We keep hearing the same request from university robotics labs and rescue-robot teams. They want one machine that drives across a sandy test yard, climbs the stairs of their own building and handles things at door and bench height. So I'd like a four-wheeled rover with stair tracks and a seven-axis arm, about ten a year. It should do 2 m/s, climb ordinary stairs of about 30 degrees and run four hours on a 48 V battery. The arm carries 3 kg, gripper included, and reaches at least 800 mm from its shoulder. Tools bolt on by ISO 9409-1-50-4-M6.

It has to pass a clear doorway of 850 mm and fit a lift 1.25 m deep. With the arm folded it must go under a 950 mm van shelf. Keep it under 170 kg for the van's ramp. Students will stand next to the arm, so it should give way when somebody pushes it. There must be an emergency stop that stays off until a person resets it. The battery has to come out in the yard without a jack. Think dust and dry weather. The buyers have a small lathe, a drill press and hand tools, and they'll do their own repairs.

We should build one for under 45,000 euros, parts and labour, and at ten a year I can't pay off expensive tooling. We have our own mills, lathes, welding bay, router and printers. Sheet-metal shops, foundries, moulders, gear cutters, heat treaters and platers are all within a day's drive, plus the usual catalogue suppliers. Tell me what you'd build and where it's tight.

# The design

**Stairs, a doorway and a lift**

The stairs size the drive. At the 170 kg limit, a 30 degree slope needs 170 x 9.81 x 0.5 = 834 N. On 370 mm tyres that is 154 N m, or 77 N m a side. The doorway and the lift size everything else.

I first consider fixed track units ahead of the wheels. The tyres already span 591 + 370 = 961 mm, so units of 300 mm make 1,261 mm, too long for the lift. I put a fixed belt inside each pair of tyres instead, with a raised nose and tail. The belt's underside runs 101 mm above the ground and the belly 132 mm. A stair edge that comes up between the wheels therefore meets the belt first. The belt is 52 mm wide and the rover 767 mm. A 100 mm belt would add 48 mm a side and make 863 mm, too wide for the door.

The arm's height is the next choice. Its shoulder axis sits 346 mm above its foot, and its covers rise another 90 mm. On the deck, at 550 mm, that makes 986 mm. I sink the foot into the body, 391 mm above the ground, and the folded height becomes 827 mm.

**Tyres and belts from two motors**

Four hub motors would avoid chains, but two more gear motors add 13 kg and two more amplifiers. The price decides for one 1 kW gear motor a side, with roller chain to both axles and skid steering. Each motor gives 3.2 N m x 28 x 0.9 = 80 N m rated and 125 N m peak.

Belt and tyre must run equally fast, or they fight each other. A 28:13 chain steps up from the rear axle to an 18-flute sprocket at the tail. Eighteen pitches of 30 mm are 540 mm a turn, against 370π x 13/28 = 540 mm for the tyre. The track wheels on the axles run loose.

Axles are 25 mm hardened ground bar in 6205 bearings. At the peak, the short key of the gear motor's sprocket carries 125 N m / 12.5 mm = 10 kN on 17 x 3.34 mm of the shaft's flank, or 176 MPa. The wheel hub's longer key sees 81 at most. Whether the short one lasts under reversing loads has to be worked out. The housings of the front axles and tail shafts are eccentric by 6.5 mm, and turning them tightens their chains. Jack screws push the nose wheels along slots to tighten the belts.

The hull is welded S355, with 4 mm sides and a 3 mm pan. The upper body is 2 mm aluminium sheet, to save mass. Road wheels, belts and chains are bought.

**An arm that yields**

A geared motor at every joint is the obvious arm. It puts motors far out, seven precision reducers weigh on the price, and their friction resists a push. I use stainless wire rope on turned drums for six joints, with the motors in the arm's base, at the shoulder or at the base of the forearm. Only the tool roll has gears, 165:11. The drums are lathe work and need no tooling.

The links are 550, 300 and 63 mm, so the reach is 913 mm. I allow 1.8 kg for the upper arm and 4 kg for everything from the elbow out.

- **Shoulder pitch:** 3 x 9.81 x 0.91 = 27 N m from the payload and 9.81 x (1.8 x 0.3 + 4 x 0.7) = 33 from the arm make 60 N m. Two 1.6 N m motors at 28:1 share a rope differential and give 90 N m rated.
- **Arm roll:** the same two motors give 54 N m. With the elbow bent square, its 45 mm offset adds to the lever, and the forearm and payload ask 9.81 x (3 x 0.408 + 4 x 0.195) = 20.
- **Base yaw:** 42:1 gives 67 N m. On a 30 degree slope the outstretched arm asks 60 x 0.5 = 30.
- **Elbow:** 3 x 9.81 x 0.363 + 4 x 9.81 x 0.15 = 17 N m, against 18 rated.
- **Wrist roll and pitch:** two 0.18 N m motors at 9.7:1 give 3.5 N m for both joints together. The payload at the tool face asks 1.9 of one joint, or 1.3 of each when the forearm slopes at 45 degrees and the tool points sideways.
- **Tool roll:** 0.07 x 15 = 1.05 N m.

The upper arm is an 80 x 2 mm aluminium tube. The shoulder's peak of 101 N m on its 9,320 mm³ gives 11 MPa. Its two roll bearings sit 26 mm apart, so the same moment loads each with 3.9 kN.

Drive plates and forks are milled, and drums and motor housings turned. Ten sets of covers a year don't pay for moulds, so most are sintered from nylon powder. That also lets me form clips and pegs in one piece.

**Wires through the joints**

One bus carries power and CAN from motor to motor, through the hollow joints. The arm roll turns 320 degrees. There the bus becomes 190 mm of flat cable in a rolling loop, between the differential's bore and a drum. The camera's lead goes round outside the elbow.

Either stop button opens both channels of a bought safety relay. It drops the contactors and stays off until somebody presses restart.

**Building it, and getting back in**

Hull first, then axles, belts, gear motors and battery. The electronics tray and the roped arm base drop in from above, and the body goes over them. The computers slide in through the stern. Road wheels, shoulder and wrist follow.

The battery hangs on a belly plate with keyholes. Lowered to the ground, the pack stands 127 mm high and slides out under the screw heads, which stand at about 135 mm once they are run back in. A side hatch reaches the fuses, both boards and the base motor. Bearings, chains and keys are catalogue sizes that a small workshop can fit.

**Against the brief**

- **Width, length, folded height:** met, at 767, 1,095 and 827 mm against 850, 1,250 and 950.
- **Mass:** to be tested. The budget is 135 kg, with 27 kg for the arm. A sum over the pieces comes nearer 154 kg. Both are under 170, but the first one must be weighed.
- **Speed:** to be tested. 620 degrees a second on a 185 mm radius is 2.0 m/s, with nothing to spare for tyres that squash under load. If the test falls short, the gear motors need a higher top speed.
- **Sandy yard:** to be tested. What rolling and skid turns take in sand must be measured against the 80 N m a side.
- **Stairs:** missed until a lock keeps the arm folded; the climb itself is to be tested. 77 N m against 80 leaves almost nothing for chain and belt losses at the rating, though the peak is 125; the motors' heat over several flights has to be worked out. Tipping needs a test too. A fall could crush someone, so the drive must refuse stairs until the arm is folded, and the arm must stay folded on them. The lock has to sense the slope and the folded arm, whose encoders lose their count at every power cut; the sensors for it have to be worked out.
- **Four hours:** to be tested. 48 V x 30 Ah = 1,440 Wh allows an average of 360 W.
- **Reach:** met, 913 mm against 800. Benches and door handles are met too: at 1,050 mm, 313 above the shoulder, the tool face gets √(913² - 313²) = 858 mm out, 174 beyond the nose.
- **Payload:** missed at the wrist for most grippers. In its worst pose the rated torque holds 3 kg at 3.5 N m / (29.4 N x 1.41) = 84 mm from the pitch axis. That is 21 mm beyond the tool face, before the wrist's own weight. Further out the wrist runs over its rating, and so does the tool roll with the load more than 35 mm off its axis. The shoulder has little to spare: with the elbow bent square to the side, pitch and roll fall on one motor and ask 46 + 1.68 x 20 = 80 N m of the 90, before friction. The elbow carries it while the load's centre is within about 50 mm of the tool face, before friction. Wrist, tool roll and elbow need stronger drives, sized for the buyers' grippers; their mass loads the shoulder, whose drives must be sized again with it.
- **Tool face:** met, with four M6 on a 50 mm circle. The plate is also the gear case's lid and 88 mm across, too wide for a tool that centres on the standard's 63 mm rim. A step 63 mm across and 6 mm high therefore stands on it.
- **Gives way when pushed:** to be tested. At its peak the shoulder can resist 101 / 0.913 = 111 N at the tool face, so torque limits that suit people must be set first.
- **Emergency stop:** the latching circuit is there; to be tested.
- **Battery without a jack:** missed in the yard. The gap is under 8 mm on firm ground, and sand or the tyres' own give may use it up. The pack must be flatter, by what loaded tyres squash and sink in sand, and that has to be measured first.
- **Dust:** missed at the arm, to be tested in the body. Most of the arm's joints have no seals. They need felt rings, whose room and drag have to be worked out. The stern hatch's 6 mm slots would let grit in to the computers, so a 10 mm foam mat is stuck behind them; the heat behind it must be checked.
- **Repairs with plain tools:** met for the running gear, missed for parts of the arm. Its tube is fixed with epoxy. The wrist's pitch pulleys and tool plate are bonded; they come out warm, and a drawn pulley costs its bearing. The spare tube therefore comes bonded to both its ends. In the wrist, fork and gear case stand in a bonded bearing's way, so its spares include bearings and retaining compound.
- **Cost:** not costed. Two drive motors, rope drums and the absence of moulds serve it, but parts and labour must be added up against the 45,000 euros before release.

Other weak spots are my own trade-offs. The arm has no brakes. When its power drops, a resistor across the motors slows it, and I estimate that the loaded arm sinks at about 1 rad/s, so it must be parked before switching off. That can hurt a student, so safety beside the arm is missed until the base, shoulder and elbow motors have spring-applied brakes, with a hand release outside the covers. None of these motors has room for one, so the base must grow taller, within the 123 mm left under the van's shelf, and the shoulder wider. After a power cut each joint but the tool roll has to find its stop again, and the tool plate is set by its dowel hole. The ropes bend round drums as small as 11 rope diameters across, so their life needs a test. A snapped one can drop the arm, so each must be replaced well within its tested life. The shoulder stops 114.5 degrees from upright, which leaves the tool face about 105 mm above the floor; picking things off the ground takes a gripper longer than that. After the left axle chain is tightened, that side's motor chain has to be reset, and after any axle or tail chain the belt. There is no suspension beyond the tyres.

The model that follows still lacks the brakes, the stair lock, the stronger arm drives, the flatter pack and the felt rings. Its release waits for all three steps:

1. Draw the brakes and stair lock; wear out test ropes.
2. Size the arm's drives and the pack.
3. Seal the arm's joints, check the heat behind the mat, and add up the cost.

design.py (build123d, millimetres) builds the pieces and their assembly, and ends with product, the parts list, where each made piece names the folder of its shop programs. Its other words: bodies: what moves as one, the first standing still; joins: how the copies of a body hold; joints: a tree, each at 0 in the pose drawn; stops: copies that meet at the end of a range; couples: gears, screws, belts and cables; rolls: how it runs on the floor; cables: drawn only; order: each copy with the way it comes from, and how far; show: about six seconds of the product at work; along: threaded on before the wire is fixed; yearly: how many are made in a year; spec: the ratings, loads, sizes and flows of such a product; drives: what moves each axis; tools: tool points with their payload. Part 1 of 6:

FILE: design.py
"""Four-wheeled rover with stair tracks and a seven-axis, rope-driven arm."""
import math
from contextlib import contextmanager

from build123d import *


def ring(circle, count, start=0):
    """Points on a bolt circle."""
    return [(circle / 2 * math.cos(a), circle / 2 * math.sin(a)) for a in (math.radians(start + 360 * k / count) for k in range(count))]


def corners(x, y, centre=(0, 0)):
    """The four points x and y to each side of a centre."""
    return [(centre[0] + i * x, centre[1] + j * y) for i in (-1, 1) for j in (-1, 1)]


# ---------------------------------------------------------------- standards
SIDES = (-1, 1)
PITCH = {3: 0.5, 4: 0.7, 5: 0.8, 6: 1, 8: 1.25, 10: 1.5}
CLEAR = {3: 3.4, 4: 4.5, 5: 5.5, 6: 6.6, 8: 9, 10: 11}
SINK = 2.24  # ISO 10642 head, in thread diameters
LEAD_IN, SLIP, TIGHT, BOND = 0.3, 0.04, 0.03, 0.1
EDGE_BREAK = 0.3  # on cut edges that a hand meets
BEARINGS = {"684": (4, 9, 4), "688": (8, 16, 5), "6800": (10, 19, 5), "6801": (12, 21, 5), "6803": (17, 26, 5), "6804": (20, 32, 7),
            "6805": (25, 37, 7), "71805": (25, 37, 7), "6004": (20, 42, 12), "6005": (25, 47, 12), "6205": (25, 52, 15),
            "6705": (25, 32, 4), "6707": (35, 44, 5), "6812": (60, 78, 10), "6816": (80, 100, 10)}
SEATS = {code: (round(bore + 0.004 + bore / 4000, 3), round(outside - 0.004 - bore / 4000, 3), width) for code, (bore, outside, width) in BEARINGS.items()}  # light presses
CLINCH = {3: (4.2, 6.3, 1.5), 4: (5.4, 7.9, 2), 6: (8.7, 11, 4)}  # self-clinching nuts: hole, body, height
CIRCLIPS = {6: (5.7, 0.7, 2.7), 12: (11.5, 1, 3.3), 25: (23.9, 1.2, 4.4)}  # DIN 471: groove, thickness, lug
HEXAGONS = {6: (10, 4)}  # ISO 4017: across flats, head
ANGULAR, THIN_SECTION, PUSH_FIT = "71805", ("6705", "6707", "6812", "6816"), 0.01  # the two large ones slide onto their shafts and are clamped
PANEL_HOLE, PANEL_THREAD = 22.3, 22  # IEC 60947-5-1 panel devices
KEY_W, KEY_H, KEY_FLOOR, KEY_TOP = 8, 7, 8.5, 15.8  # DIN 6885 on a 25 mm shaft

# ---------------------------------------------------------------- running gear (x is measured out from the middle)
CHAIN_PITCH, CHAIN_TEETH, ROLLER_D, AXLE_LINKS, MOTOR_LINKS = 12.7, 15, 8.51, 108, 36  # ISO 606 08B-1
STEP_UP, TAIL_LINKS, TAIL_RISE = (28, 13), 50, 45  # from the rear axle to the tail shaft, so that track and tyres run equally fast
CHAIN_RADII = {teeth: CHAIN_PITCH / 2 / math.sin(math.pi / teeth) for teeth in (CHAIN_TEETH, *STEP_UP)}
CHAIN_R, FREE_LINKS = CHAIN_RADII[CHAIN_TEETH], TAIL_LINKS - sum(STEP_UP) / 2
WHEELBASE, MOTOR_SPAN = ((links - CHAIN_TEETH) / 2 * CHAIN_PITCH for links in (AXLE_LINKS, MOTOR_LINKS))
TAIL_SPAN = CHAIN_PITCH / 4 * (FREE_LINKS + math.sqrt(FREE_LINKS ** 2 - 2 * ((STEP_UP[0] - STEP_UP[1]) / math.pi) ** 2))
TYRE_D, TYRE_W, TYRE_X, BEAD_D, RIM_D, RIM_W = 370, 135, 316, 166, 188, 118
AXLE_Y, AXLE_Z, AXLE_D, AXLE_ENDS = WHEELBASE / 2, TYRE_D / 2, 25, (70, 341)
HUB_KEY_X, TAIL_KEY_X, KEY_L, SHORT_KEYS, SHORT_KEY_L = 307, 199, 45, (85.5, 187), 25
AXLE_BEARINGS, TAIL_BEARINGS, SLEEVE_L, SPACER_L, STEP_UP_X, SPROCKET_L, DOUBLE_L, TOOTH_W = (107, 150), (101, 144), 9, 6, 174, 28, 31, 7.2
HOUSING_BOLTS, RIM_BOLTS, HUB_FROM, HUB_FACE = ring(76, 4, 45), ring(64, 6, 30), 260, 335
MOTOR_RISE = 2 * 360 / CHAIN_TEETH  # slope of the motor chain
DRIVE_Y = AXLE_Y - MOTOR_SPAN * math.cos(math.radians(MOTOR_RISE))
DRIVE_Z = AXLE_Z + MOTOR_SPAN * math.sin(math.radians(MOTOR_RISE))
DRIVE_X, DRIVE_BOLTS, BRACKET_T, BRACKET_BOLTS = 52, ring(80, 4, 45), 6, [(x, y) for x in (-8, 28) for y in (-35, 35, 105)]
BRACKET_TRAVEL = (-2.5, 9.5)  # inward it tightens the motor's chain, outward it follows the front axle
TRACK_X, TRACK_W, CARCASS, CLEAT_H, CLEAT_L, LUG_R, LUG_W = 210, 52, 8, 6, 22, 6, 20
TRACK_PITCH, TRACK_LUGS, TRACK_TEETH = 30, 81, 18  # the pitch is that of the cords, in the middle of the carcass
WHEEL_FROM, WHEEL_TO, IDLER_BEARINGS, LOOSE_BEARINGS, TAIL_HUB, IDLER_R = 188, 232, (188, 212), (202, 220), (202, 224), 70
NOSE_WHEEL = (-457, 297, 101)  # y, z, radius
TAIL_WHEEL = (AXLE_Y + TAIL_SPAN * math.cos(math.radians(TAIL_RISE)), AXLE_Z + TAIL_SPAN * math.sin(math.radians(TAIL_RISE)), TRACK_PITCH * TRACK_TEETH / math.tau - CARCASS / 2)
ROLLERS = [(y, AXLE_Z - IDLER_R + 40, 40) for y in (-98, 98)]
STUB_SPIGOT, STUB_SHOULDER, STUB_BOLTS, STUB_FLANGE, NOSE_BOLTS, NOSE_FLANGE = 12, 26, ring(36, 6)[:4], 48, ring(44, 6, 30), 56
TAKE_UP, DOUBLER_T, JACK_BAR, JACK_X, JACK_Y, JACK_SCREW_L, JACK_THREAD = 12, 6, 12, 170, -422, 70, 10  # jack screws push the nose wheels along slots
HUB_RING, HUB_RING_T, HUB_RING_SCREWS = (80, 37), 4, ring(68, 8)
GUSSET, GUSSETS_Z, CHAIN_HUBS, IDLER_GAP = 44, (-54, 50), (50, 40), 2
THROW, ECCENTRIC_D, ECCENTRIC_CIRCLE, ECCENTRIC_HOLES, ECCENTRIC_FLANGE = 6.5, 74, 90, 12, 104  # turned, they set a chain's centres from 2 closer to 11 further apart
ECCENTRICS = {"Front axle housing": ((-AXLE_Y, AXLE_Z), 135), "Tail housing": (TAIL_WHEEL[:2], 0)}  # the shaft, and the way from there to the middle of the spigot
CHAIN_GUARD_R, CHAIN_GUARD_X, CHAIN_GUARD_RIM, BESIDE_GUARD = (68.5, 64), (187.2, 189.5), 4, 191
CHAIN_GUARD_LUGS, CHAIN_GUARD_LUG = [(u, side * v) for side in SIDES for u, v in ((20, 76), (160, 73))], 8
GUIDE_POSTS, LOW_POSTS = [(y, 372) for y in (-335, -45, 245)], [(y, 220) for y in (-95, 95)]
GUIDE_Y, GUIDE_Z, GUIDE_X, FRAME_X, FRAME_T = (-362, 330), (356.5, 391.5), 190, 235, 3

# ---------------------------------------------------------------- hull and body
HULL_IN, HULL_T, PAN_T, BODY_T, SKIRT_PLAY = 154, 4, 3, 2, 1
HULL_OUT = HULL_IN + HULL_T
BODY_IN = HULL_OUT + SKIRT_PLAY
BODY_R = BODY_IN + BODY_T
FLOOR_Z, HULL_TOP, SKIRT_Z, DECK_Z = 138, 383, 384, 550
PAN = [(-415, HULL_TOP), (-415, 275), (-340, FLOOR_Z), (340, FLOOR_Z), (385, 250), (385, HULL_TOP), (298, HULL_TOP)]
BODY_END, DECK_END, STEP_Z, NOSE_Y, BROW_Y, SLOPE, BROW_R = 300, 270, 475, -376, -365, 37, 6
BODY_SCREWS = [(238 - 60 * k, 409) for k in range(10)]
RAIL_Z, RAIL_Y, RAIL_SIZE, RAIL_T, RAIL_X = 381, (-370, 290), 25, 3, 139
PLATE_T, PLATE_Y, PLATE_SCREWS = 10, (-115, 290), (-95, 90, 275)
TRAY_T, TRAY_Y, TRAY_SCREWS = 3, (-370, -140), (-358, -152)
WELL_X, WELL_Y, WELL_Z, SLOT_X = 67, (-262, -205), 491.5, 46
SIDE_PAD, SIDE_PAD_AT = (45, 44, 15), (-338, 524)
DRAIN_AT, DRAIN_TURN, DRAIN_D, DRAIN_OFFSET, DRAIN_BEND, DRAIN_R = (55, -419), -20, 12, 50, 45, 40
STOPS = [(side * 108, 30) for side in SIDES]  # across, and down the slope
REST_T, REST_SCREWS = 6, [(side * x, v) for side in SIDES for x, v in ((77, 24), (30, 98))]
PAD_AT, PAD_SIZE, WINDOW, PAD_SCREWS = (110, -293), (76, 118, 8), (66, 92), [(0, -53), (0, 53)]
BAY_Z, BAY_SIZE, BAY_SCREWS = 322, (170, 62, 20), corners(95, 22)
BUTTONS, MAIN_SWITCH, GAUGE = [(x, -12) for x in (-64, -32, 0)], (50, 0), (-34, 18, 64, 10)
LAMPS, SOCKET_AT, SOCKET_SCREWS = [(x, 28) for x in (-62, -22, 22, 62)], 90, corners(26, 13)  # across, and down the bow
BOW_SCREWS = [(x, 130) for x in (-140, 0, 140)] + [(x, 16) for x in (-140, 140)]
LATCH_AT, MAST_AT = (118, 477), (100, 345)
DOORWAY, VENTS_Z, FILTER_MAT, HATCH_SCREWS = (141, 530), 433, (220, 62, 10), [(side * x, z) for side in SIDES for x, z in ((150, 400), (150, 500), (75, 539))]
SIDE_HATCH_AT, SIDE_HATCH, SIDE_HATCH_SCREWS = (-154, 480), (388, 80), [(y, z) for y in (-198, -66, 66, 198) for z in (-50, 50)]
BATTERY_BAY, BELLY_T, KEYHOLE, BATTERY_SCREWS = (224, 304), 6, (9, 3.5), [(side * 126, y) for side in SIDES for y in (-130, 0, 130)]  # keyhole: travel, recess
SLIPPER_X, SLIPPER_SCREWS = 98, [(0, -25), (0, 25)]
BATTERY, BATTERY_NOTCH, CUSHION_T, STRAP_Y, STRAP_W, STRAP_X = (168, 284, 112), (70, 40, 40), 5, 60, 30, 100
# Boxed units: length over the case, width, height; ears at both ends
UNITS = {"Servo amplifier": (96, 58, 34), "Contactor": (46, 44, 56), "Arm contactor": (46, 44, 56), "Converter": (60, 58, 28), "Access point": (60, 58, 22),
         "Shunt regulator": (96, 58, 30), "Brake resistor": (50, 30, 16), "Main fuse": (56, 22, 24), "Charge fuse": (30, 22, 20), "Arm fuse": (30, 22, 20),
         "Control fuse": (30, 22, 20), "Charge diode": (30, 22, 20), "Computer": (150, 88, 46), "Safety relay": (120, 98, 23)}
ON_TRAY = {"left amplifier": ("Servo amplifier", -100, -208, 90), "right amplifier": ("Servo amplifier", 100, -208, 90), "contactor": ("Contactor", -28, -182, 90),
           "arm contactor": ("Arm contactor", 28, -182, 90), "converter": ("Converter", -100, -322, 90), "main fuse": ("Main fuse", -29, -345, 0),
           "charge fuse": ("Charge fuse", 41, -345, 0), "control fuse": ("Control fuse", 100, -318, 0), "charge diode": ("Charge diode", 100, -345, 0),
           "arm fuse": ("Arm fuse", 100, -290, 0)}
UNDER_PLATE = {"shunt": ("Shunt regulator", -45, -45, 90), "resistor": ("Brake resistor", 45, -60, 90), "access point": ("Access point", 0, 65, 0)}
UNDER_TRAY = {"safety relay": ("Safety relay", 0, -275, 0)}
COMPUTERS, EAR, EAR_T = [("Computer", side * 52, 120, 90) for side in SIDES], 6, 3
SLED_T, SLED_X, SLED_Y, SLED_STUDS, SLED_SCREWS = 6, 97, (18, 284), [(side * 80, 26) for side in SIDES], [(side * 86, 277) for side in SIDES]
POWER_BOARD, POWER_BOARD_Y, SAFETY_BOARD, SAFETY_BOARD_AT, BOARD_T, STANDOFF_H = (120, 80), -275, (80, 60), (-92, 493), 1.6, 8
TERMINALS = {name: (14 * k - 42, y) for y, names in ((-32, ("12 V in", "left stop A", "left stop B", "restart", "right stop A", "right stop B", "precharge")),
                                                     (32, ("arm control", "computers", "lamps", "mirror contacts", "enable", "contactor"))) for k, name in enumerate(names)}
TERMINALS["safety relay"] = (-1, 2)

# ---------------------------------------------------------------- arm: axes
ARM_Y, FOOT_Z = 112, RAIL_Z + PLATE_T
SHOULDER_Z = FOOT_Z + 346
UPPER_ARM, ELBOW_OFFSET, FOREARM, TOOL_FACE = 550, 45, 300, 63
SHOULDER_ANGLE, ELBOW_ANGLE = 113, 172  # folded on the rest

YAW_STOP, SHOULDER_STOP, ROLL_STOP, ELBOW_STOPS, WRIST_STOPS, PITCH_STOP = 153, 114.5, 160, (-52, 180), (-273, 71), 90
PIN_D, PIN_L, YAW_PIN_R, ROLL_PIN_AT, ELBOW_PIN_AT = 14, 16, 100, (40.5, 50.2), (-3, 498)
BUMPER_D, BUMPER_L, BUMPER_Z, HORN_T, HORN_SCREWS = 20, 25, 158.5, 15, (55, 75)
LUG_SCREWS, LUG_T = ring(108, 1, -96) + ring(108, 1, -84), 10
DOG_T, DOG_Y, DOG_SCREWS, WRIST_PIN_R = 6, (12, 19), (-7, 7), 36
SHELF_Y, PITCH_FLANK, PITCH_PAD_T = (24.3, 32), 15, 2  # each dog's shelf carries a pad, which a flank of the pitch fork meets
BUFFER_L, BUFFER_STUD, BUFFER_Z = 20, 8, 142  # on the forearm; folded, it lies on the tube where the elbow's plug backs it

# ---------------------------------------------------------------- arm: motors and rope drives
ROPE_1, ROPE_2, ROPE_DIFF, ROPE_WRIST, ROPE_WRIST_DIFF = 1.12, 1.37, 2.38, 0.7, 0.9
BALL_ENDS = {ROPE_1: (2.4, 1.2), ROPE_2: (4.8, 2.8), ROPE_DIFF: (4.8, 2.5), ROPE_WRIST: (1.8, 1), ROPE_WRIST_DIFF: (1.8, 1)}  # ball, slit; a doubled rope has one ball
BALL_SUNK, POCKET_LEAN = 0.6, 25  # a ball's middle under the drum's face, in ball diameters
MOTOR_D, STATOR_D, STACK, MOTOR_PINION_D, MOTOR_WALL = 66, 60, (-30, -12), 16, 5
MOTOR_BOLTS, BELL_SCREW_Z, MODULE_SEAT = corners(19, 11), -39, -47
DEEP = 14  # the motors of base and shoulder have this much more stack than the elbow's
LONG = 26.5  # the pinions of base and shoulder take 42 wraps, of which the base works 36; the elbow's takes 18 and works 12
JOURNAL_D, JOURNAL_Z, GRIND, SPRUNG = 8, (4, 27), 0.12, 0.02  # the clutch's raceway, what is left on it for grinding, and how far it pushes the rollers back
CUP_D, CUP_TOP, CUP_SEAT, CUP_SCREWS, ELBOW_CUP_SCREWS, FINGER_Z = 40, 29, 25.5, [(-7.5, -12.7), (7.5, -12.7)], [(-15.8, 0), (15.8, 0)], 24.7
MODULE_D, MODULE_H, SPRING_H, CAP_THREAD, CAP_PITCH, CAP_H = 35, 18, 0.8, 36, 0.75, 4
SOCKET_H, PLUG, FLAT_PLUG, WRIST_FUSE_X = 6, (16, 9, 7), (10, 12, 3.6), -36.5
BELL_D, SMALL_MOTOR_D, SMALL_STATOR_D, SMALL_STACK, SMALL_BOLTS, SMALL_SPLIT, SMALL_SEAT = 40, 41, 38, (-30, -9), corners(6, 10.4), -24, -44
PILOT_D, PILOT_H, SMALL_JOURNAL_D, SMALL_JOURNAL_Z, SMALL_CLIP_Z, SMALL_TIP_Z = 9, 2, 6, (18, 31.5), 32.3, 33.5
DRIVE_PLATE_T, PULLEY_D, PINION_D, PULLEY_Z = 16, 71, 24, (17, 63)
PINION_L, PINION_ANCHORS = 41, (6, 37.5)  # 10.5 turns of doubled rope, of which the base works 8.5
YAW_PULLEY_D, YAW_DROP, INPUT_D, SHOULDER_DROP, PAIR_X, MOTOR_DROP = 252, 137, 168, 93, 37, 43
BASE_Z, BASE_R, BASE_END, BASE_POSTS = 461, 135, -220, [(side * 108, y) for side in SIDES for y in (45, -190)]
BASE_COVER_Z, BASE_COVER_SCREWS, COVER_TAB_Z, BACKPLATE_Z, BACKPLATE_SCREWS, INLET_AT = (405, 525), (55, 125), (425, 445), (399, 544), (-70, 70), (-40, 528)
POST_BOLTS, POST_CAP_SCREWS, TURRET_BOLTS, YAW_BEARINGS, HUB_Z = ring(84, 6), ring(52, 4), ring(96, 6), (477, 539), (483, 553)
CHEEK_X, CHEEK_R, TURRET_FLOOR_T, FLOOR_SCREWS, APRON_SCREWS = 85, 87, 14, (-70, -45, 45, 70), (-55, 55)
LEDGE, FLOOR_LEAD, PEG_D, COVER_PEGS = 4, 1, 9, [(side * 79, -40) for side in SIDES]
TURRET_FOOT = HUB_Z[1] - SHOULDER_Z
FLOOR_MID = TURRET_FOOT + TURRET_FLOOR_T / 2
WIRE_PORT = (56, -150)
DIFF_STEPS, DIFF_GAP = [(42, 71.4), (44.5, 75.6), (47, 79.8), (49.5, 84)], 0.4  # radius on the output and on the input pulley: 1.68 at every rope's core
OUTPUT_WRAP, INPUT_WRAP, ADJUSTER_X, ADJUSTER_LEAN, ADJUSTER_L = 202.5, 157.5, 50.7, 30, 16
CARRIER_X, CARRIER_D, TRUNNION_BOLTS, INPUT_BEARINGS, ROLL_BEARINGS = 59, 126, ring(35, 4, 45), (67, 76), (6, 32)
CRADLE_SCREWS, ELBOW_MOTOR_AT, HOOD_SCREWS, ROPE_WAY, ROPE_WAY_L, NIP = corners(28, 22.9), (20, 0, -35), (-9, 12), (12, 38), 44, 0.2  # rope way: half width, radius
FLAT_CABLE, LOOP_ROOM, LOOP_FLOOR, LOOP_SCREWS, SPLICE_Z = (12, 0.8), (43, 53), -7.5, ring(75, 2, 90), (56, 72)  # the bus's rolling loop; its room lies between two radii
LOOP_TURN, LOOP_END = 270, 150  # from the left trunnion at 180 it lies along the outer wall, turns, and comes back along the inner; the turn travels 73 each way

# ---------------------------------------------------------------- arm: outside
COVER_R, COVER_WALL, GUARD_WALL, GUARD_X, SEAM_X, APRON_Y = 90, 2.5, 4, 55, 82, 140
COVER_ROWS = [(101, COVER_R), (115, 89), (130, 86), (143, 82), (151, 77), (155, 69)]  # x, radius
HOOD_PIPS, PIP_ANGLE = [(64, 35), (61.4, 50), (58.7, 65), (56.2, 80)], 10  # radius, z: two rows along the hood's back
TUBE_D, TUBE_WALL, TUBE_Z, SPIGOT_END, TUBE_PINS = 80, 2, (92, 418), 170, (160, 405)
TUBE_SCREW_Z, TUBE_SCREW_ANGLE = 158, 135
FORK_X, FORK_T, FORK_SCREWS, ELBOW_SHAFT_Z, ELBOW_PULLEY_D = 34, 9, corners(14, 5.5, (0, 429)), 475, 66
FORK_PORT, ELBOW_COVER_SCREWS, ELBOW_COVER_X = (-19, 489), [(8, 497), (27, 520)], 50
ELBOW_SKIRT_ENDS = [((-34, 481.5), 207), ((55.5, 503), -57)]  # where the cover's skirt stops beside the fork's cheek, and the way out through its wall there
DRUM_D, DRUM_X, DRUM_BORE, DRUM_WIRE_WAY, DRUM_BOLTS = 116, (10, 33), 98, 13, ring(82, 4)
TONGUE_END, NECK_Z, NECK_SCREWS, NECK_PINS, NECK_PORT = 56, (64, 100), corners(6, 6, (0, -4)), [(-18, 0), (18, 0)], (0, 17)
NECK_PIN_HOLES = (3, 3.1)  # the first dowel places the neck; the second only clocks it, and has room for the scatter of their distance
BLOCK_X, BLOCK_ROUND, BLOCK_SCREW_AT, NECK_WINDOW, NECK_WINDOW_Z, NECK_WINDOW_ANGLE = 25, 3, (-31, 54), 20, 80, 195
HOUSING_SEAM, HOUSING_SEAM_Z = (25.5, -24), (128, 162)
COUPLING_THREAD, COUPLING_PIN, WRIST_BASE_SCREWS, CONTACT_D, CONTACT_T = 64, (27.5, 0), [(0, -26), (0, 26)], (49.5, 42), 6
WRIST_Z, BARREL_D, BARREL_WALL, TOP_PLATE_Z, WRIST_PLATE_T = (118, 190), 86, 2, 256, 6
CAMERA_Y, CAMERA_Z, CAMERA_D, CAMERA_SCREW_Z, BRACKET_SCREWS_Z, BAND_Z = -95, (88, 203), 56, 104, (140, 178), 245
ANTENNA_AT, SMA = (8, -10), (6.35, 0.706)  # reverse-polarity SMA, 1/4-36

# ---------------------------------------------------------------- wrist drives
WRIST_MOTOR_AT, WRIST_IDLER_AT, WRIST_PINION_AT, TIE_AT = (21.5, 0), (20, 20), (0, 28), (-17, 24)  # and the same opposite
WRIST_POSTS, WRIST_COVER_ANGLE = [ring(71.5, 8)[k] for k in (0, 3, 4, 7)], 150
CLAMP_Z, CROWN_CLAMP = {"Wrist idler": 222, "Long pinion": 239, "Inner wrist input": 278.5, "Outer wrist input": 269.4}, 5.3
CROWN_ROPES = {piece: [turn + side * INPUT_WRAP for side in SIDES] for piece, turn in (("Inner wrist input", 0), ("Outer wrist input", 180))}  # where each rope ends
WRIST_STAGES = [(8, 18), (12, 23), (14, 35)]  # pinion, pulley
INNER_STEPS, OUTER_STEPS, WRIST_GAP = (17, 18.5), (28, 29.5), 0.15
INNER_TOP, OUTER_TOP = (FOREARM - steps[0] - WRIST_GAP for steps in (INNER_STEPS, OUTER_STEPS))
YOKE_X, PITCH_X, PITCH_SCREWS, PITCH_FACES = 9, 16.5, ring(22, 2), (23, 33)
PITCH_JOURNAL = BEARINGS["6801"][0] - SLIP  # slides into its bearing with medium-strength retaining compound, so that fitting puts no load on the balls
CASE_Z, CASE_SCREWS, HEAD_D = (45, 55), corners(12.5, 11), 88
TOOL_JOURNAL = BEARINGS["6801"][0] - SLIP / 2  # bonded like the pitch journals, and closer, so that the tool plate runs true
GEAR_MODULE, GEAR_TEETH, GEAR_SHIFT, GEAR_PLAY, GEAR_Z, TOOL_PINION_Z = 0.5, (11, 165), 0.4, 0.04, (49.5, 53.5), (2.5, 8.5)
TOOL_MOTOR_X = GEAR_MODULE * sum(GEAR_TEETH) / 2
TOOL_BOLTS, TOOL_RECESS, TOOL_STEP, GEAR_SEAT = ring(50, 4, 45), (31.5, 6), (63, 6), 62  # ISO 9409-1-50-4-M6


# ================================================================ sketches and features used throughout
LOW = (Align.CENTER, Align.CENTER, Align.MIN)


def steps(z, *lengths):
    """A turned line from z on: each length is (diameter, where it ends)."""
    line = []
    for d, end in lengths:
        line += [(d / 2, z), (d / 2, end)]
        z = end
    return line


def outline(points, plane=Plane.XY):
    """A face with straight edges that looks along the plane's normal."""
    face = Face(Wire.make_polygon(points))
    return plane * (face if face.normal_at().Z > 0 else Face(Wire.make_polygon(points[::-1])))


def turned(outside, inside=None, lead=LEAD_IN):
    """Half the section of a turned piece, with a lead-in on every square outer corner."""
    line = [Vector(p) for p in outside + (inside or [(0, outside[0][1]), (0, outside[-1][1])])[::-1]]
    points = []
    for before, p, after in zip(line[-1:] + line, line, line[1:] + line[:1]):
        a, b = p - before, after - p
        broken = lead and p.X > 0 and min(a.length, b.length) > 3 * lead and a.normalized().cross(b.normalized()).Z > 0.99
        points += [p - a.normalized() * lead, p + b.normalized() * lead] if broken else [p]
    return outline(points, Plane.XZ)


def sleeve(outer, bore, z0, z1, lead=LEAD_IN):
    """Half the section of a plain ring."""
    return turned(steps(z0, (outer, z1)), steps(z0, (bore, z1)), lead)


def tangent(a, b):
    """Ends of the outer tangent from circle a to circle b, each (x, y, radius), going anticlockwise."""
    angle = math.atan2(b[1] - a[1], b[0] - a[0]) - math.acos((a[2] - b[2]) / math.dist(a[:2], b[:2]))
    return [Vector(x + r * math.cos(angle), y + r * math.sin(angle)) for x, y, r in (a, b)]


def belt_edges(circles):
    """Lines and arcs of a taut line laid anticlockwise round circles; radius 0 is a corner."""
    runs = [tangent(a, b) for a, b in zip(circles, circles[1:] + circles[:1])]
    path = []
    for (start, end), (following, _) in zip(runs, runs[1:] + runs[:1]):
        path.append(Edge.make_line(start, end))
        if (following - end).length > 1e-6:
            path.append(Edge.make_tangent_arc(end, end - start, following))
    return path


def wrapped(circles, z=0, grow=0):
    """The face inside that line."""
    return Pos(0, 0, z) * Face(Wire(belt_edges([(x, y, r + grow) for x, y, r in circles])))


def disc(d, at=(0, 0), z=0):
    return Pos(*at, z) * Face(Wire.make_circle(d / 2))


def patch(x0, x1, y0, y1, z=0, r=0):
    """A rectangle between limits, with corner radius r."""
    return wrapped([(x0 + r, y0 + r, r), (x1 - r, y0 + r, r), (x1 - r, y1 - r, r), (x0 + r, y1 - r, r)], z)


def panel(width, height, z=0, r=0, at=(0, 0)):
    return patch(at[0] - width / 2, at[0] + width / 2, at[1] - height / 2, at[1] + height / 2, z, r)


def facing(way, points):
    """Places on a face that looks along way."""
    return [Plane(origin=p, z_dir=way).location for p in points]


def top(points, z):
    return facing((0, 0, 1), [(*p, z) for p in points])


def under(points, z):
    return facing((0, 0, -1), [(*p, z) for p in points])


def radial(d, z, count, start=90):
    return [Plane(origin=(x, y, z), z_dir=(x, y, 0)).location for x, y in ring(d, count, start)]


def opposite(point):
    return [point, (-point[0], -point[1])]


CENTRE = [(0, 0)]


def drill(places, d, depth, thread=0, thread_depth=0, sink=0, ream=False, flat=False):
    """Drilled holes, with the drill's point; tapped, countersunk, reamed or flat-bottomed where asked."""
    wall = [(thread / 2, 0), (thread / 2, -thread_depth), (d / 2, -thread_depth)] if thread else [(d / 2, 0)]
    if sink:
        wall = [(sink / 2, 0), (d / 2, (d - sink) / 2)]
    tool = Solid.revolve(outline([(0, 0), *wall, (d / 2, -depth), (0, -depth - (0 if flat else 0.3 * d))], Plane.XZ), 360, Axis.Z)
    add([place * tool for place in places], mode=Mode.SUBTRACT)


def tap(places, m, length):
    """Threads that a screw may enter by length; the tap goes two pitches further, the drill four."""
    drill(places, round(m - PITCH[m], 1), length + 4 * PITCH[m], m, length + 2 * PITCH[m])


def clear(places, m, depth, sunk=False):
    drill(places, CLEAR[m], depth + 0.5, sink=round(SINK * m + 0.05, 1) if sunk else 0)


def clinch_holes(places, m, depth):
    drill(places, CLINCH[m][0], depth + 0.5)


def round_over(edges, r):
    """Edges that a cutter of their own rounds."""
    fillet(edges, r)


def cut_lines(skin):
    """The closed lines along which the faces of a sheet's skin were cut, the longest last."""
    edges = [edge for face in skin for edge in face.edges()]
    return Wire.combine([edge for edge in edges if edges.count(edge) == 1]).sort_by(SortBy.LENGTH)


def slit(place, width, length, depth):
    """A milled slit with a level floor, along x from the origin of place."""
    extrude(place * wrapped([(0, 0, width / 2), (length, 0, width / 2)], 0.5), -depth - 0.5, mode=Mode.SUBTRACT)


def anchor(rope, d, z, hand, angle=90, skew=0, deeper=0, through=0):
    """Keyhole for a rope's ball end in a drum. The pocket leans, so that the pull draws the ball down behind the sides of a slit that only the rope can pass.
    The rope leaves anticlockwise if hand is 1, and skew toward +z."""
    ball, width = BALL_ENDS[rope]
    sunk, skew, lean = BALL_SUNK * ball + deeper, math.radians(skew), math.radians(POCKET_LEAN)
    floor, mouth, behind = sunk + rope / 2, round(sunk / math.cos(lean) + 0.3 * ball, 1), deeper * math.tan(lean)
    place = Rot(0, 0, angle) * Plane((d / 2, 0, z), (0, hand * math.cos(skew), math.sin(skew)), (1, 0, 0)).location
    drill([place * Pos(0, 0, -sunk) * Rot(0, -POCKET_LEAN, 0) * Pos(0, 0, mouth)], ball + 0.1, mouth + 0.3 * ball + through)
    slit(place * Pos(-behind, 0), width, behind + math.sqrt(floor * (d - floor)) / math.cos(skew) + width / 2, floor)


def anchors(rope, d, low, high):
    """Opposed ropes start from opposite ends of a drum."""
    anchor(rope, d, low, 1)
    anchor(rope, d, high, -1)


def circlip_groove(code, z, land=None):
    """Land and groove of a journal whose bearing begins at z, as lengths of a turned line."""
    groove, thickness, _ = CIRCLIPS[BEARINGS[code][0]]
    return (land or SEATS[code][0], z - thickness - 0.1), (groove, z)


def folds(profile, t, r):
    """Legs (start, end, place of the flat) and bends (start, end, angle) of a strip whose underside follows profile in XZ."""
    k = 0.38 if r <= t else 0.43
    headings = [math.degrees(math.atan2(b[1] - a[1], b[0] - a[0])) for a, b in zip(profile, profile[1:])]
    angles = [0, *((b - a + 180) % 360 - 180 for a, b in zip(headings, headings[1:])), 0]
    setback = [(r + t * (a > 0)) * math.tan(math.radians(abs(a)) / 2) for a in angles]
    legs, bends, u = [], [], 0
    for i, heading in enumerate(headings):
        end = u + math.dist(profile[i], profile[i + 1]) - setback[i] - setback[i + 1]
        legs.append((u, end, Pos(profile[i][0], 0, profile[i][1]) * Rot(0, -heading, 0) * Pos(setback[i] - u, 0, 0)))
        u = end + math.radians(abs(angles[i + 1])) * (r + k * t)
        bends.append((end, u, angles[i + 1]))
    return legs, bends[:-1]


def along(form, leg, point):
    """Where a point of the profile lies in the flat."""
    return (folds(*form)[0][leg][2].inverse() * Pos(point[0], 0, point[1])).position.X


def strip(form, width):
    """The plain blank of a folded strip."""
    return patch(0, folds(*form)[0][-1][1], -width / 2, width / 2)


def folded(flat, profile, t, r):
    """The legs and bends of a blank after the brake."""
    legs, bends = folds(profile, t, r)
    blank = flat.faces()[0]
    between = lambda a, b: Compound(list(blank.intersect(patch(a, b, -500, 500)).faces())).faces()
    parts = [place * Solid.extrude(face, (0, 0, t)) for a, b, place in legs for face in between(a, b)]
    for (a, b, angle), (_, _, place) in zip(bends, legs):
        hinge = Axis((a, 0, r + t), (0, -1, 0)) if angle > 0 else Axis((a, 0, -r), (0, 1, 0))
        for zone in between(a, b):
            box = zone.bounding_box()
            parts.append(place * Solid.revolve(Plane.YZ * patch(round(box.min.Y, 4), round(box.max.Y, 4), 0, t, a), abs(angle), hinge))
    return parts


def gear_outline(teeth, shift, z):
    """Involute spur teeth of 20 degrees, with a tooth on +x."""
    pressure, pitch_r = math.radians(20), GEAR_MODULE * teeth / 2
    base, root, tip = pitch_r * math.cos(pressure), pitch_r + GEAR_MODULE * (shift - 1.25), pitch_r + GEAR_MODULE * (shift + 1)
    involute = lambda a: math.tan(a) - a
    thick = (math.pi / 2 + 2 * shift * math.tan(pressure) - GEAR_PLAY / GEAR_MODULE) / teeth + involute(pressure)

    def flank(k, hand, r):
        angle = 2 * math.pi * k / teeth + hand * (thick - involute(math.acos(min(base / r, 1))))
        return Vector(r * math.cos(angle), r * math.sin(angle), z)

    path, radii = [], (root, (root + tip) / 2, tip)
    for k in range(teeth):
        path += [Edge.make_three_point_arc(*(flank(k, -1, r) for r in radii)), Edge.make_line(flank(k, -1, tip), flank(k, 1, tip)),
                 Edge.make_three_point_arc(*(flank(k, 1, r) for r in radii[::-1])), Edge.make_line(flank(k, 1, root), flank(k + 1, -1, root))]
    return Face(Wire(path))


def plain_ring(outer, bore, length, z=0):
    with BuildPart() as part:
        revolve(sleeve(outer, bore, z, z + length))
    return part.part


# ================================================================ hull
PAN_FORM = (PAN, PAN_T, 4)
BRACKET_FORM = ([(-20, FLOOR_Z + PAN_T), (DRIVE_X + BRACKET_T, FLOOR_Z + PAN_T), (DRIVE_X + BRACKET_T, DRIVE_Z + 48)], BRACKET_T, 10)
STRAP_H = CUSHION_T + BATTERY[2]
STRAP_FORM = ([(-STRAP_X - 10, 0), (-BATTERY[0] / 2, 0), (-BATTERY[0] / 2, STRAP_H), (BATTERY[0] / 2, STRAP_H), (BATTERY[0] / 2, 0), (STRAP_X + 10, 0)], BODY_T, 2)


def nose_slots():
    """For the spigot and the screws of a nose wheel's stub."""
    y, z, _ = NOSE_WHEEL
    return [wrapped([(y + u + side * TAKE_UP / 2, z + v, d / 2) for side in SIDES]) for d, spots in ((STUB_SPIGOT + 0.4, CENTRE), (CLEAR[5], NOSE_BOLTS)) for u, v in spots]


def spigot_at(housing):
    (y, z), turn = ECCENTRICS[housing]
    return y + THROW * math.cos(math.radians(turn)), z + THROW * math.sin(math.radians(turn))


def make_hull_side():
    keel = FLOOR_Z - 5  # leaves a land for the weld
    lugs, swing = [tuple((Pos(AXLE_Y, AXLE_Z) * Rot(0, 0, TAIL_RISE) * Pos(at)).position)[:2] for at in CHAIN_GUARD_LUGS], 180 / ECCENTRIC_HOLES
    with BuildPart() as side:
        with BuildSketch():
            add(wrapped([(-420, HULL_TOP, 0), (-420, 273, 0), (-343, keel, 0), (344, keel, 0), (390, 249, 0), (390, HULL_TOP, 0)]))
            add(wrapped([(-400, 362, 0), (*NOSE_WHEEL[:2], 40), (-343, keel, 0)]))  # ear of the nose wheel
            add(wrapped([(210, keel, 0), (AXLE_Y, AXLE_Z, CHAIN_GUARD_R[0]), *((*at, CHAIN_GUARD_LUG) for at in lugs[:2]),
                         (*TAIL_WHEEL[:2], CHAIN_GUARD_R[1]), (380, 375, 0)]))  # skeg and tail ear back the chain's guard
            add(patch(RAIL_Y[0] - 2, RAIL_Y[1] + 5, 370, 420, r=5))  # rises inside the body's skirt
            with Locations((AXLE_Y, AXLE_Z)):
                Circle(30.2, mode=Mode.SUBTRACT)
                with Locations(HOUSING_BOLTS):
                    Circle(CLEAR[6] / 2, mode=Mode.SUBTRACT)
            with Locations([spigot_at(housing) for housing in ECCENTRICS]):
                Circle(ECCENTRIC_D / 2 + 0.2, mode=Mode.SUBTRACT)
                with PolarLocations(0, 4, 45):
                    SlotArc(Edge.make_circle(ECCENTRIC_CIRCLE / 2, start_angle=-swing, end_angle=swing), CLEAR[6], mode=Mode.SUBTRACT)
            with Locations([at[:2] for at in ROLLERS]):
                Circle(STUB_SPIGOT / 2 + 0.2, mode=Mode.SUBTRACT)
                with Locations(STUB_BOLTS):
                    Circle(CLEAR[5] / 2, mode=Mode.SUBTRACT)
            add(nose_slots(), mode=Mode.SUBTRACT)
            with Locations(GUIDE_POSTS + LOW_POSTS):
                Circle(CLEAR[6] / 2, mode=Mode.SUBTRACT)
        extrude(amount=HULL_T)
        tap(top(BODY_SCREWS, HULL_T), 4, HULL_T)
        tap(top(lugs, HULL_T), 5, HULL_T)
    return side.part


def make_nose_doubler():  # welded all round on the outside of the ear
    with BuildPart() as doubler:
        with BuildSketch():
            add(wrapped([(-405, 348, 6), (*NOSE_WHEEL[:2], 35), (-425, 232, 6), (-375, 232, 15), (-375, 339, 15)]))
            add(nose_slots(), mode=Mode.SUBTRACT)
        extrude(amount=DOUBLER_T)
    return doubler.part


def make_jack_block():  # the jack screw's tip bears on it
    with BuildPart() as block:
        Box(JACK_BAR, 2 * JACK_BAR, JACK_BAR, align=LOW)
    return block.part


def make_tail_gusset():  # between a tail ear and the pan
    with BuildPart() as gusset:
        extrude(outline([(6, 0), (GUSSET, 0), (GUSSET, 5), (5, GUSSET), (0, GUSSET), (0, 6)]), HULL_T)
    return gusset.part


def flat_hull_pan():
    bay, bow = along(PAN_FORM, 0, (PAN[0][0], BAY_Z)), along(PAN_FORM, 1, PAN[1])
    floor = along(PAN_FORM, 2, (0, FLOOR_Z))
    with BuildSketch() as flat:
        add(strip(PAN_FORM, 2 * HULL_IN))
        add(panel(BAY_SIZE[1], BAY_SIZE[0], r=5, at=(bay, 0)), mode=Mode.SUBTRACT)
        add(panel(25, 33, r=2, at=(bow + SOCKET_AT, 0)), mode=Mode.SUBTRACT)
        with Locations([(bow + v, x) for x, v in LAMPS]):
            Circle(PANEL_HOLE / 2, mode=Mode.SUBTRACT)
        with Locations([(floor + side * (DRIVE_Y + y + sum(BRACKET_TRAVEL) / 2), -side * x) for side in SIDES for x, y in BRACKET_BOLTS]):
            SlotCenterToCenter(BRACKET_TRAVEL[1] - BRACKET_TRAVEL[0], CLEAR[6], mode=Mode.SUBTRACT)
        add(panel(*BATTERY_BAY[::-1], r=10, at=(floor, 0)), mode=Mode.SUBTRACT)  # the battery comes out below
    return flat.sketch


def make_hull_pan():
    legs = folds(*PAN_FORM)[0]
    bay, bow = along(PAN_FORM, 0, (PAN[0][0], BAY_Z)), along(PAN_FORM, 1, PAN[1])
    with BuildPart() as pan:
        add(folded(flat_hull_pan(), *PAN_FORM))
        ends = [edge for face in pan.faces() if abs(face.area - 2 * HULL_IN * PAN_T) < 0.1 for edge in face.edges().filter_by(Axis.Y)]
        chamfer(ends + [edge for face in pan.faces() for opening in face.inner_wires() for edge in opening.edges()], EDGE_BREAK)  # its sides are welded
        tap([legs[0][2] * p for p in under([(bay + v, x) for x, v in BAY_SCREWS], 0)], 3, PAN_T)
        tap([legs[1][2] * p for p in under([(bow + SOCKET_AT + v, x) for x, v in SOCKET_SCREWS], 0)], 3, PAN_T)
        tap([legs[1][2] * p for p in under([(bow + v, x) for x, v in BOW_SCREWS], 0)], 4, PAN_T)
        drill(top([(MAST_AT[1], -MAST_AT[0])], HULL_TOP), 6.5, PAN_T + 1)
        clinch_holes(under([(y, x) for x, y in BATTERY_SCREWS], FLOOR_Z), 6, PAN_T)
    return pan.part


def rail(side):
    """Angle welded inside a hull side."""
    with BuildPart() as angle:
        legs = [(0, 0), (RAIL_SIZE, 0), (RAIL_SIZE, RAIL_T), (RAIL_T, RAIL_T), (RAIL_T, RAIL_SIZE), (0, RAIL_SIZE)]
        extrude(outline(legs, Plane.XY.offset(min(side * y for y in RAIL_Y))), RAIL_Y[1] - RAIL_Y[0])
        for m, rows in ((6, PLATE_SCREWS), (4, TRAY_SCREWS)):
            clinch_holes(facing((0, 1, 0), [(HULL_IN - RAIL_X, RAIL_T, side * y) for y in rows]), m, RAIL_T)
    return angle.part


def make_left_rail():
    return rail(-1)


def make_right_rail():
    return rail(1)


def flat_motor_bracket():
    """Its foot runs on under the axle, so that the chain's pull ends in the bend of the pan."""
    end, axle = folds(*BRACKET_FORM)[0][-1][1], along(BRACKET_FORM, 1, (DRIVE_X, AXLE_Z))
    with BuildSketch() as flat:
        add(outline([(0, -48), (end, -48), (end, 44), (axle + 15, 120), (0, 120)]))
        fillet(flat.vertices(), 6)
        add([disc(30, (axle, AXLE_Y - DRIVE_Y)), disc(50, (axle + 12, 0))], mode=Mode.SUBTRACT)  # the first lets a key reach the axle's end screw
        with Locations((along(BRACKET_FORM, 1, (DRIVE_X, DRIVE_Z)), 0)):
            Circle(30.2, mode=Mode.SUBTRACT)
            with Locations(DRIVE_BOLTS):
                Circle(CLEAR[6] / 2, mode=Mode.SUBTRACT)
    return flat.sketch


def make_motor_bracket():
    with BuildPart() as bracket:
        add(folded(flat_motor_bracket(), *BRACKET_FORM))
        tap(under(BRACKET_BOLTS, FLOOR_Z + PAN_T), 6, BRACKET_T)
    return bracket.part


def flat_battery_strap():
    return strip(STRAP_FORM, STRAP_W)


def make_battery_strap():
    with BuildPart() as strap:
        add(folded(flat_battery_strap(), *STRAP_FORM))
        clinch_holes(under(opposite((STRAP_X, 0)), 0), 4, BODY_T)
    return strap.part


def make_battery_tray():
    """The belly plate. With its screws slackened it hangs in its keyholes, and comes down once slid to the rear."""
    travel, recess = KEYHOLE
    slots = lambda d: [wrapped([(x, y, d / 2), (x, y - travel, d / 2)]) for x, y in BATTERY_SCREWS]
    with BuildPart() as tray:
        with BuildSketch():
            RectangleRounded(280, BATTERY_BAY[1] + 16, 8)
            add(slots(7) + [disc(12, (x, y - travel)) for x, y in BATTERY_SCREWS], mode=Mode.SUBTRACT)
        extrude(amount=BELLY_T)
        extrude(slots(13) + [panel(14, 70, r=6, at=at) for at in corners(126, 62)], recess, mode=Mode.SUBTRACT)  # for the heads, and for fingertips
        clear(under(corners(STRAP_X, STRAP_Y) + corners(SLIPPER_X, SLIPPER_SCREWS[1][1]), 0), 4, BELLY_T, sunk=True)
    return tray.part


def make_battery_cushion():  # under each long edge, so that a dent in the belly plate stops short of the cells
    with BuildPart() as cushion:
        extrude(panel(20, BATTERY[1] - 10, r=3), CUSHION_T)
    return cushion.part


def make_chain_slipper():  # carries the slack run of an axle chain
    with BuildPart() as slipper:
        extrude(panel(20, 80, r=4), 10)
        tap(under(SLIPPER_SCREWS, 0), 4, 10)
    return slipper.part


def ears(name, x=0, y=0, turn=0):
    """Where the two screws of a boxed unit lie."""
    return [(x + u, y + v) for u, v in ring(UNITS[name][0] + 2 * EAR, 2, turn)]


def board_holes(size, at=(0, 0)):
    return corners(size[0] / 2 - 5, size[1] / 2 - 5, at)


def make_arm_plate():
    with BuildPart() as plate:
        with BuildSketch():
            add(patch(4 - HULL_IN, HULL_IN - 4, *PLATE_Y, r=6))
            add(patch(-75, 75, 105, 262, r=15), mode=Mode.SUBTRACT)
            with Locations([(side * RAIL_X, y) for side in SIDES for y in PLATE_SCREWS]):
                Circle(3.6, mode=Mode.SUBTRACT)
            with Locations([(x, ARM_Y + y) for x, y in BASE_POSTS]):
                Circle(CLEAR[8] / 2, mode=Mode.SUBTRACT)
        extrude(amount=PLATE_T)
        tap(top(SLED_STUDS + SLED_SCREWS + [p for unit in UNDER_PLATE.values() for p in ears(*unit)], PLATE_T), 4, PLATE_T)
    return plate.part


def make_computer_sled():  # draws out through the service hatch
    front, rear = SLED_Y
    with BuildPart() as sled:
        with BuildSketch():
            add(patch(-SLED_X, SLED_X, front, rear, r=4))
            add(patch(-75, 75, 210, rear + 20, r=10), mode=Mode.SUBTRACT)
            add([wrapped([(x, y, 3), (x, front - 6, 6)]) for x, y in SLED_STUDS], mode=Mode.SUBTRACT)
            with Locations(SLED_SCREWS):
                Circle(CLEAR[4] / 2, mode=Mode.SUBTRACT)
        extrude(amount=SLED_T)
        tap(top([p for unit in COMPUTERS for p in ears(*unit)], SLED_T), 4, SLED_T)
    return sled.part


def make_electronics_tray():  # also the amplifiers' heat plate
    with BuildPart() as tray:
        with BuildSketch():
            add(patch(4 - HULL_IN, HULL_IN - 4, *TRAY_Y, r=6))
            with Locations([(side * RAIL_X, y) for side in SIDES for y in TRAY_SCREWS]):
                Circle(CLEAR[4] / 2, mode=Mode.SUBTRACT)
        extrude(amount=TRAY_T)
        clinch_holes(top([p for unit in (ON_TRAY | UNDER_TRAY).values() for p in ears(*unit)], TRAY_T), 4, TRAY_T)
        drill(top(board_holes(POWER_BOARD, (0, POWER_BOARD_Y)), TRAY_T), 4.2, TRAY_T + 1)
    return tray.part


def make_control_bay():
    width, height, depth = BAY_SIZE
    with BuildPart() as bay:
        extrude(panel(width + 34, height + 10, r=6), -4)
        extrude(panel(width + 6, height + 6, r=8), -depth - 3)
        extrude(panel(width, height, r=5), -depth, mode=Mode.SUBTRACT)
        with Locations([*BUTTONS, MAIN_SWITCH]):
            Hole(PANEL_HOLE / 2 + 0.1)
        with Locations(BAY_SCREWS):
            Hole(2)
        extrude(panel(GAUGE[2] - 4, GAUGE[3] - 3, -depth, at=GAUGE[:2]), -3, mode=Mode.SUBTRACT)
    return bay.part


def under_slope(y):
    """Height of the sloping deck's underside."""
    return DECK_Z - (BROW_Y - y) * math.tan(math.radians(SLOPE)) - BODY_T / math.cos(math.radians(SLOPE))


NOSE_TIP, CEILING = NOSE_Y - BODY_R, DECK_Z - BODY_T
KNEE_Y = BROW_Y + BODY_T * math.tan(math.radians(SLOPE / 2))
KNEE = [(KNEE_Y + 2.1, CEILING), (KNEE_Y - 1.7, under_slope(KNEE_Y - 1.7))]  # clears the deck's bend

DECK_FORM = ([(NOSE_TIP, under_slope(NOSE_TIP)), (KNEE_Y, CEILING), (DECK_END, CEILING)], BODY_T, BROW_R)
WELL_FORM = ([(-WELL_X - BODY_T, CEILING), (-WELL_X - BODY_T, WELL_Z), (WELL_X + BODY_T, WELL_Z), (WELL_X + BODY_T, CEILING)], BODY_T, 2)
WELL_FRONT = -428
STERN = [(DECK_END, CEILING), (DECK_END, STEP_Z), (BODY_END, STEP_Z), (BODY_END, SKIRT_Z)]
HATCH_FORM = (STERN, BODY_T, 2)
END_FORM = ([(y - BODY_T, z - BODY_T * (z == STEP_Z)) for y, z in STERN], BODY_T, 2)
DRAIN = Pos(*DRAIN_AT, WELL_Z + BODY_T) * Rot(0, 0, DRAIN_TURN)
DRAIN_SLANT = (DRAIN_OFFSET - 2 * DRAIN_R * (1 - math.cos(math.radians(DRAIN_BEND)))) / math.sin(math.radians(DRAIN_BEND))
DRAIN_END = (WELL_Z + BODY_T - SKIRT_Z + 3 - DRAIN_SLANT * math.cos(math.radians(DRAIN_BEND))) / 2 - DRAIN_R * math.sin(math.radians(DRAIN_BEND))


def make_body_wall():
    with BuildPart() as wall:
        with BuildSketch(Plane.XY.offset(SKIRT_Z)):
            with Locations((0, NOSE_Y)):
                Circle(BODY_R)
                Circle(BODY_IN, mode=Mode.SUBTRACT)
            add(patch(-BODY_R, BODY_R, NOSE_Y, BODY_END))
            add(patch(-BODY_IN, BODY_IN, NOSE_Y, BODY_END), mode=Mode.SUBTRACT)
        extrude(amount=CEILING - SKIRT_Z)
        extrude(Plane.YZ * patch(DECK_END, BODY_END, STEP_Z, CEILING), BODY_R + 5, both=True, mode=Mode.SUBTRACT)
        skirt, stern = wall.edges().group_by(Axis.Z)[0], wall.edges().filter_by_position(Axis.Y, DECK_END - 1, BODY_END + 1)
        chamfer([edge for edge in skirt + stern if edge.length > 2 * BODY_T], EDGE_BREAK)
        brow = outline([*KNEE, (NOSE_Y, under_slope(NOSE_Y)), (NOSE_Y, DECK_Z), (KNEE[0][0], DECK_Z)], Plane.YZ)
        extrude(brow, BODY_R + 5, both=True, mode=Mode.SUBTRACT)
        rim = [Plane((x, NOSE_Y + y, 0), (x, y, 0), (y, -x, 0)) * patch(-6, 4, under_slope(NOSE_Y + y), DECK_Z) for x, y in ring(2 * BODY_R, 36, 180)[:19]]
        add(Solid.make_loft([face.outer_wire() for face in rim]), mode=Mode.SUBTRACT)  # the rolled nose is cut square to the sheet
        extrude([Plane.YZ * disc(CLEAR[4] + 0.5, at) for at in BODY_SCREWS], BODY_R, both=True, mode=Mode.SUBTRACT)
        extrude(Plane.YZ * disc(PANEL_HOLE, LATCH_AT), -BODY_R, mode=Mode.SUBTRACT)
        opening = Plane.YZ.location * Pos(SIDE_HATCH_AT)  # reaches the fuses, both boards and the base's motor
        extrude(opening * panel(*SIDE_HATCH, r=10), BODY_R, mode=Mode.SUBTRACT)
        clinch_holes([opening * p for p in top(SIDE_HATCH_SCREWS, BODY_R)], 4, BODY_T)
    return wall.part


def make_side_hatch():
    with BuildPart() as hatch:
        with BuildSketch():
            RectangleRounded(SIDE_HATCH[0] + 28, SIDE_HATCH[1] + 38, 6)
            with Locations(SIDE_HATCH_SCREWS):
                Circle(2.5, mode=Mode.SUBTRACT)
        extrude(amount=BODY_T)
    return hatch.part


def flat_deck():
    brow, level = along(DECK_FORM, 0, (BROW_Y, DECK_Z)), along(DECK_FORM, 1, (0, CEILING))
    nose = BODY_R / math.cos(math.radians(SLOPE))
    well = [(brow - 78, 47), (brow - 54, WELL_X), (level + WELL_Y[0], WELL_X), (level + WELL_Y[0] + 20, SLOT_X), (level + WELL_Y[1], SLOT_X)]
    with BuildSketch() as flat:
        with Locations((nose, 0)):
            Ellipse(nose, BODY_R)
        add(patch(nose, 3 * nose, -2 * BODY_R, 2 * BODY_R), mode=Mode.SUBTRACT)
        add(patch(nose, level + DECK_END, -BODY_R, BODY_R))
        add(outline(well + [(u, -x) for u, x in well[::-1]]), mode=Mode.SUBTRACT)
        add(disc(114, (level + ARM_Y, 0)), mode=Mode.SUBTRACT)
        with Locations([(brow - v, x) for x, v in STOPS]):
            Circle(PANEL_HOLE / 2, mode=Mode.SUBTRACT)
        with Locations([(level + PAD_AT[1], side * PAD_AT[0]) for side in SIDES]):
            Circle(7, mode=Mode.SUBTRACT)  # display leads
    return flat.sketch


def make_deck():
    slope, brow = folds(*DECK_FORM)[0][0][2], along(DECK_FORM, 0, (BROW_Y, DECK_Z))
    with BuildPart() as deck:
        add(folded(flat_deck(), *DECK_FORM))
        chamfer(cut_lines(face for face in deck.faces() if face.normal_at().Z > 0.7)[-1].edges(), EDGE_BREAK)
        clinch_holes([slope * p for p in top([(brow - v, x) for x, v in REST_SCREWS], BODY_T)], 4, BODY_T)
        clinch_holes(top([(PAD_AT[1] + y, side * PAD_AT[0]) for side in SIDES for _, y in PAD_SCREWS], DECK_Z), 3, BODY_T)
    return deck.part


def stern_screws(out):
    """Where the hatch's screws lie on the stepped end, out behind its face."""
    return [(x, (DECK_END if z > STEP_Z else BODY_END) + out, z) for x, z in HATCH_SCREWS]


def flat_body_end():
    lintel = CEILING - DOORWAY[1]
    with BuildSketch() as flat:
        add(strip(END_FORM, 2 * BODY_IN))
        add(patch(lintel, CEILING, -DOORWAY[0], DOORWAY[0], r=4), mode=Mode.SUBTRACT)
    return flat.sketch


def make_body_end():  # a doorway for the base's cover and the computers
    with BuildPart() as end:
        add(folded(flat_body_end(), *END_FORM))
        clinch_holes(facing((1, 0, 0), [(y, x, z) for x, y, z in stern_screws(0)]), 4, BODY_T)
    return end.part


def flat_service_hatch():
    down = lambda z: along(HATCH_FORM, 0 if z > STEP_Z else 2, (BODY_END, z))
    with BuildSketch() as flat:
        add(strip(HATCH_FORM, 2 * HULL_OUT))
        with Locations((down(VENTS_Z), 0)), GridLocations(0, 16, 1, 13):
            SlotOverall(44, 6, mode=Mode.SUBTRACT)  # vents
        with Locations([(down(z), x) for x, z in HATCH_SCREWS]):
            Circle(2.5, mode=Mode.SUBTRACT)
    return flat.sketch


def make_service_hatch():
    with BuildPart() as hatch:
        add(folded(flat_service_hatch(), *HATCH_FORM))
        outside = [face for face in hatch.faces().sort_by(Axis.Z)[:-1] if face.normal_at().dot(Vector(1, 0, 1)) > 0.9 and face.bounding_box().size.Y > HULL_OUT]
        chamfer([edge for line in cut_lines(outside)[len(HATCH_SCREWS):] for edge in line.edges()], EDGE_BREAK)  # vents and outline
    return hatch.part


def make_chin_plate():  # closes the nose from below
    with BuildPart() as chin:
        with BuildSketch():
            add(disc(2 * BODY_IN - 0.2, (0, NOSE_Y)))
            add(patch(-BODY_R, BODY_R, PAN[0][0] + PAN_T, 0), mode=Mode.SUBTRACT)
            add(Pos(DRAIN_AT) * Rot(0, 0, DRAIN_TURN) * disc(DRAIN_D + 0.4, (DRAIN_OFFSET, 0)), mode=Mode.SUBTRACT)
        extrude(amount=BODY_T)
    return chin.part


def flat_elbow_well():
    length = folds(*WELL_FORM)[0][-1][1]
    edge = [(CEILING - z, y) for y, z in [(WELL_Y[1], CEILING), *KNEE, (WELL_FRONT, under_slope(WELL_FRONT))]]
    with BuildSketch() as flat:
        add(outline(edge + [(length - u, y) for u, y in edge[::-1]]))
        add(disc(DRAIN_D + 0.4, (length / 2 + DRAIN_AT[0], DRAIN_AT[1])), mode=Mode.SUBTRACT)
    return flat.sketch


def make_elbow_well():
    with BuildPart() as well:
        add(folded(flat_elbow_well(), *WELL_FORM))
    return well.part


def make_well_end():
    with BuildPart() as end:
        extrude(patch(-WELL_X - BODY_T, WELL_X + BODY_T, WELL_Z, CEILING), BODY_T)
    return end.part


def make_well_lip():  # shuts the well's front under the deck
    with BuildPart() as lip:
        extrude(patch(-WELL_X - BODY_T, WELL_X + BODY_T, WELL_Z - 6, under_slope(WELL_FRONT - BODY_T)), BODY_T)
    return lip.part


def make_drain_tube():  # from the well out through the chin plate, beside the control bay
    with BuildPart() as tube:
        with BuildLine(Plane.XZ) as path:
            run = Line((0, 0), (0, -DRAIN_END))
            for turn, length in ((DRAIN_BEND, DRAIN_SLANT), (-DRAIN_BEND, DRAIN_END)):
                bend = JernArc(run @ 1, run % 1, DRAIN_R, turn)
                run = Line(bend @ 1, bend @ 1 + (bend % 1) * length)
        with BuildSketch():
            Circle(DRAIN_D / 2)
            Circle(DRAIN_D / 2 - 1, mode=Mode.SUBTRACT)
        sweep(path=path.line)
    return tube.part


def make_side_pad():  # keeps the parked elbow upright
    with BuildPart() as pad:
        extrude(panel(*SIDE_PAD[:2], r=6), SIDE_PAD[2])
    return pad.part


def make_rest_pad():
    with BuildPart() as pad:
        extrude(panel(46, 40, r=6), 10)  # bears on the elbow's drums, between their ropes
    return pad.part


def make_turret_seal():  # shuts the deck's hole; its greased lip wipes the turret's hub
    with BuildPart() as seal:
        with BuildSketch():
            Circle(67)
            Circle(53.7, mode=Mode.SUBTRACT)
        extrude(amount=2)
    return seal.part


def make_elbow_rest():
    outer, inner = [(84, -4), (84, -66), (44, -110)], [(42, -84), (WELL_X, -54), (WELL_X, -4)]
    mirrored = lambda points: [(-x, y) for x, y in points[::-1]]
    with BuildPart() as rest:
        with BuildSketch() as frame:
            add(outline(outer + mirrored(outer) + mirrored(inner) + inner))
            fillet(frame.vertices(), 3)
        extrude(amount=REST_T)
        clear(top([(x, -v) for x, v in REST_SCREWS], REST_T), 4, REST_T, sunk=True)
    return rest.part


def make_display_bezel():
    with BuildPart() as bezel:
        with BuildSketch():
            RectangleRounded(*PAD_SIZE[:2], 6)
            RectangleRounded(*WINDOW, 2, mode=Mode.SUBTRACT)
        extrude(amount=PAD_SIZE[2])
        clear(top(PAD_SCREWS, PAD_SIZE[2]), 3, PAD_SIZE[2], sunk=True)
    return bezel.part


# ================================================================ running gear
def key_seat(middle, length):
    """The plan of a parallel key on the +x side of a shaft."""
    reach = (length - KEY_W) / 2
    return Plane.YZ * wrapped([(0, middle - reach, KEY_W / 2), (0, middle + reach, KEY_W / 2)], KEY_FLOOR)


def keyway(z):
    return patch(0, KEY_TOP, -KEY_W / 2, KEY_W / 2, z)


def keyed_shaft(ends, *seats):
    start, end = ends[0] + 0.5, ends[1] - 0.5  # short of the stack, so that the end screws clamp it
    with BuildPart() as shaft:
        revolve(turned(steps(start, (AXLE_D, end)), lead=0.8))
        extrude([key_seat(*seat) for seat in seats], KEY_H, mode=Mode.SUBTRACT)
        tap(top(CENTRE, end) + under(CENTRE, start), 10, 21)
    return shaft.part
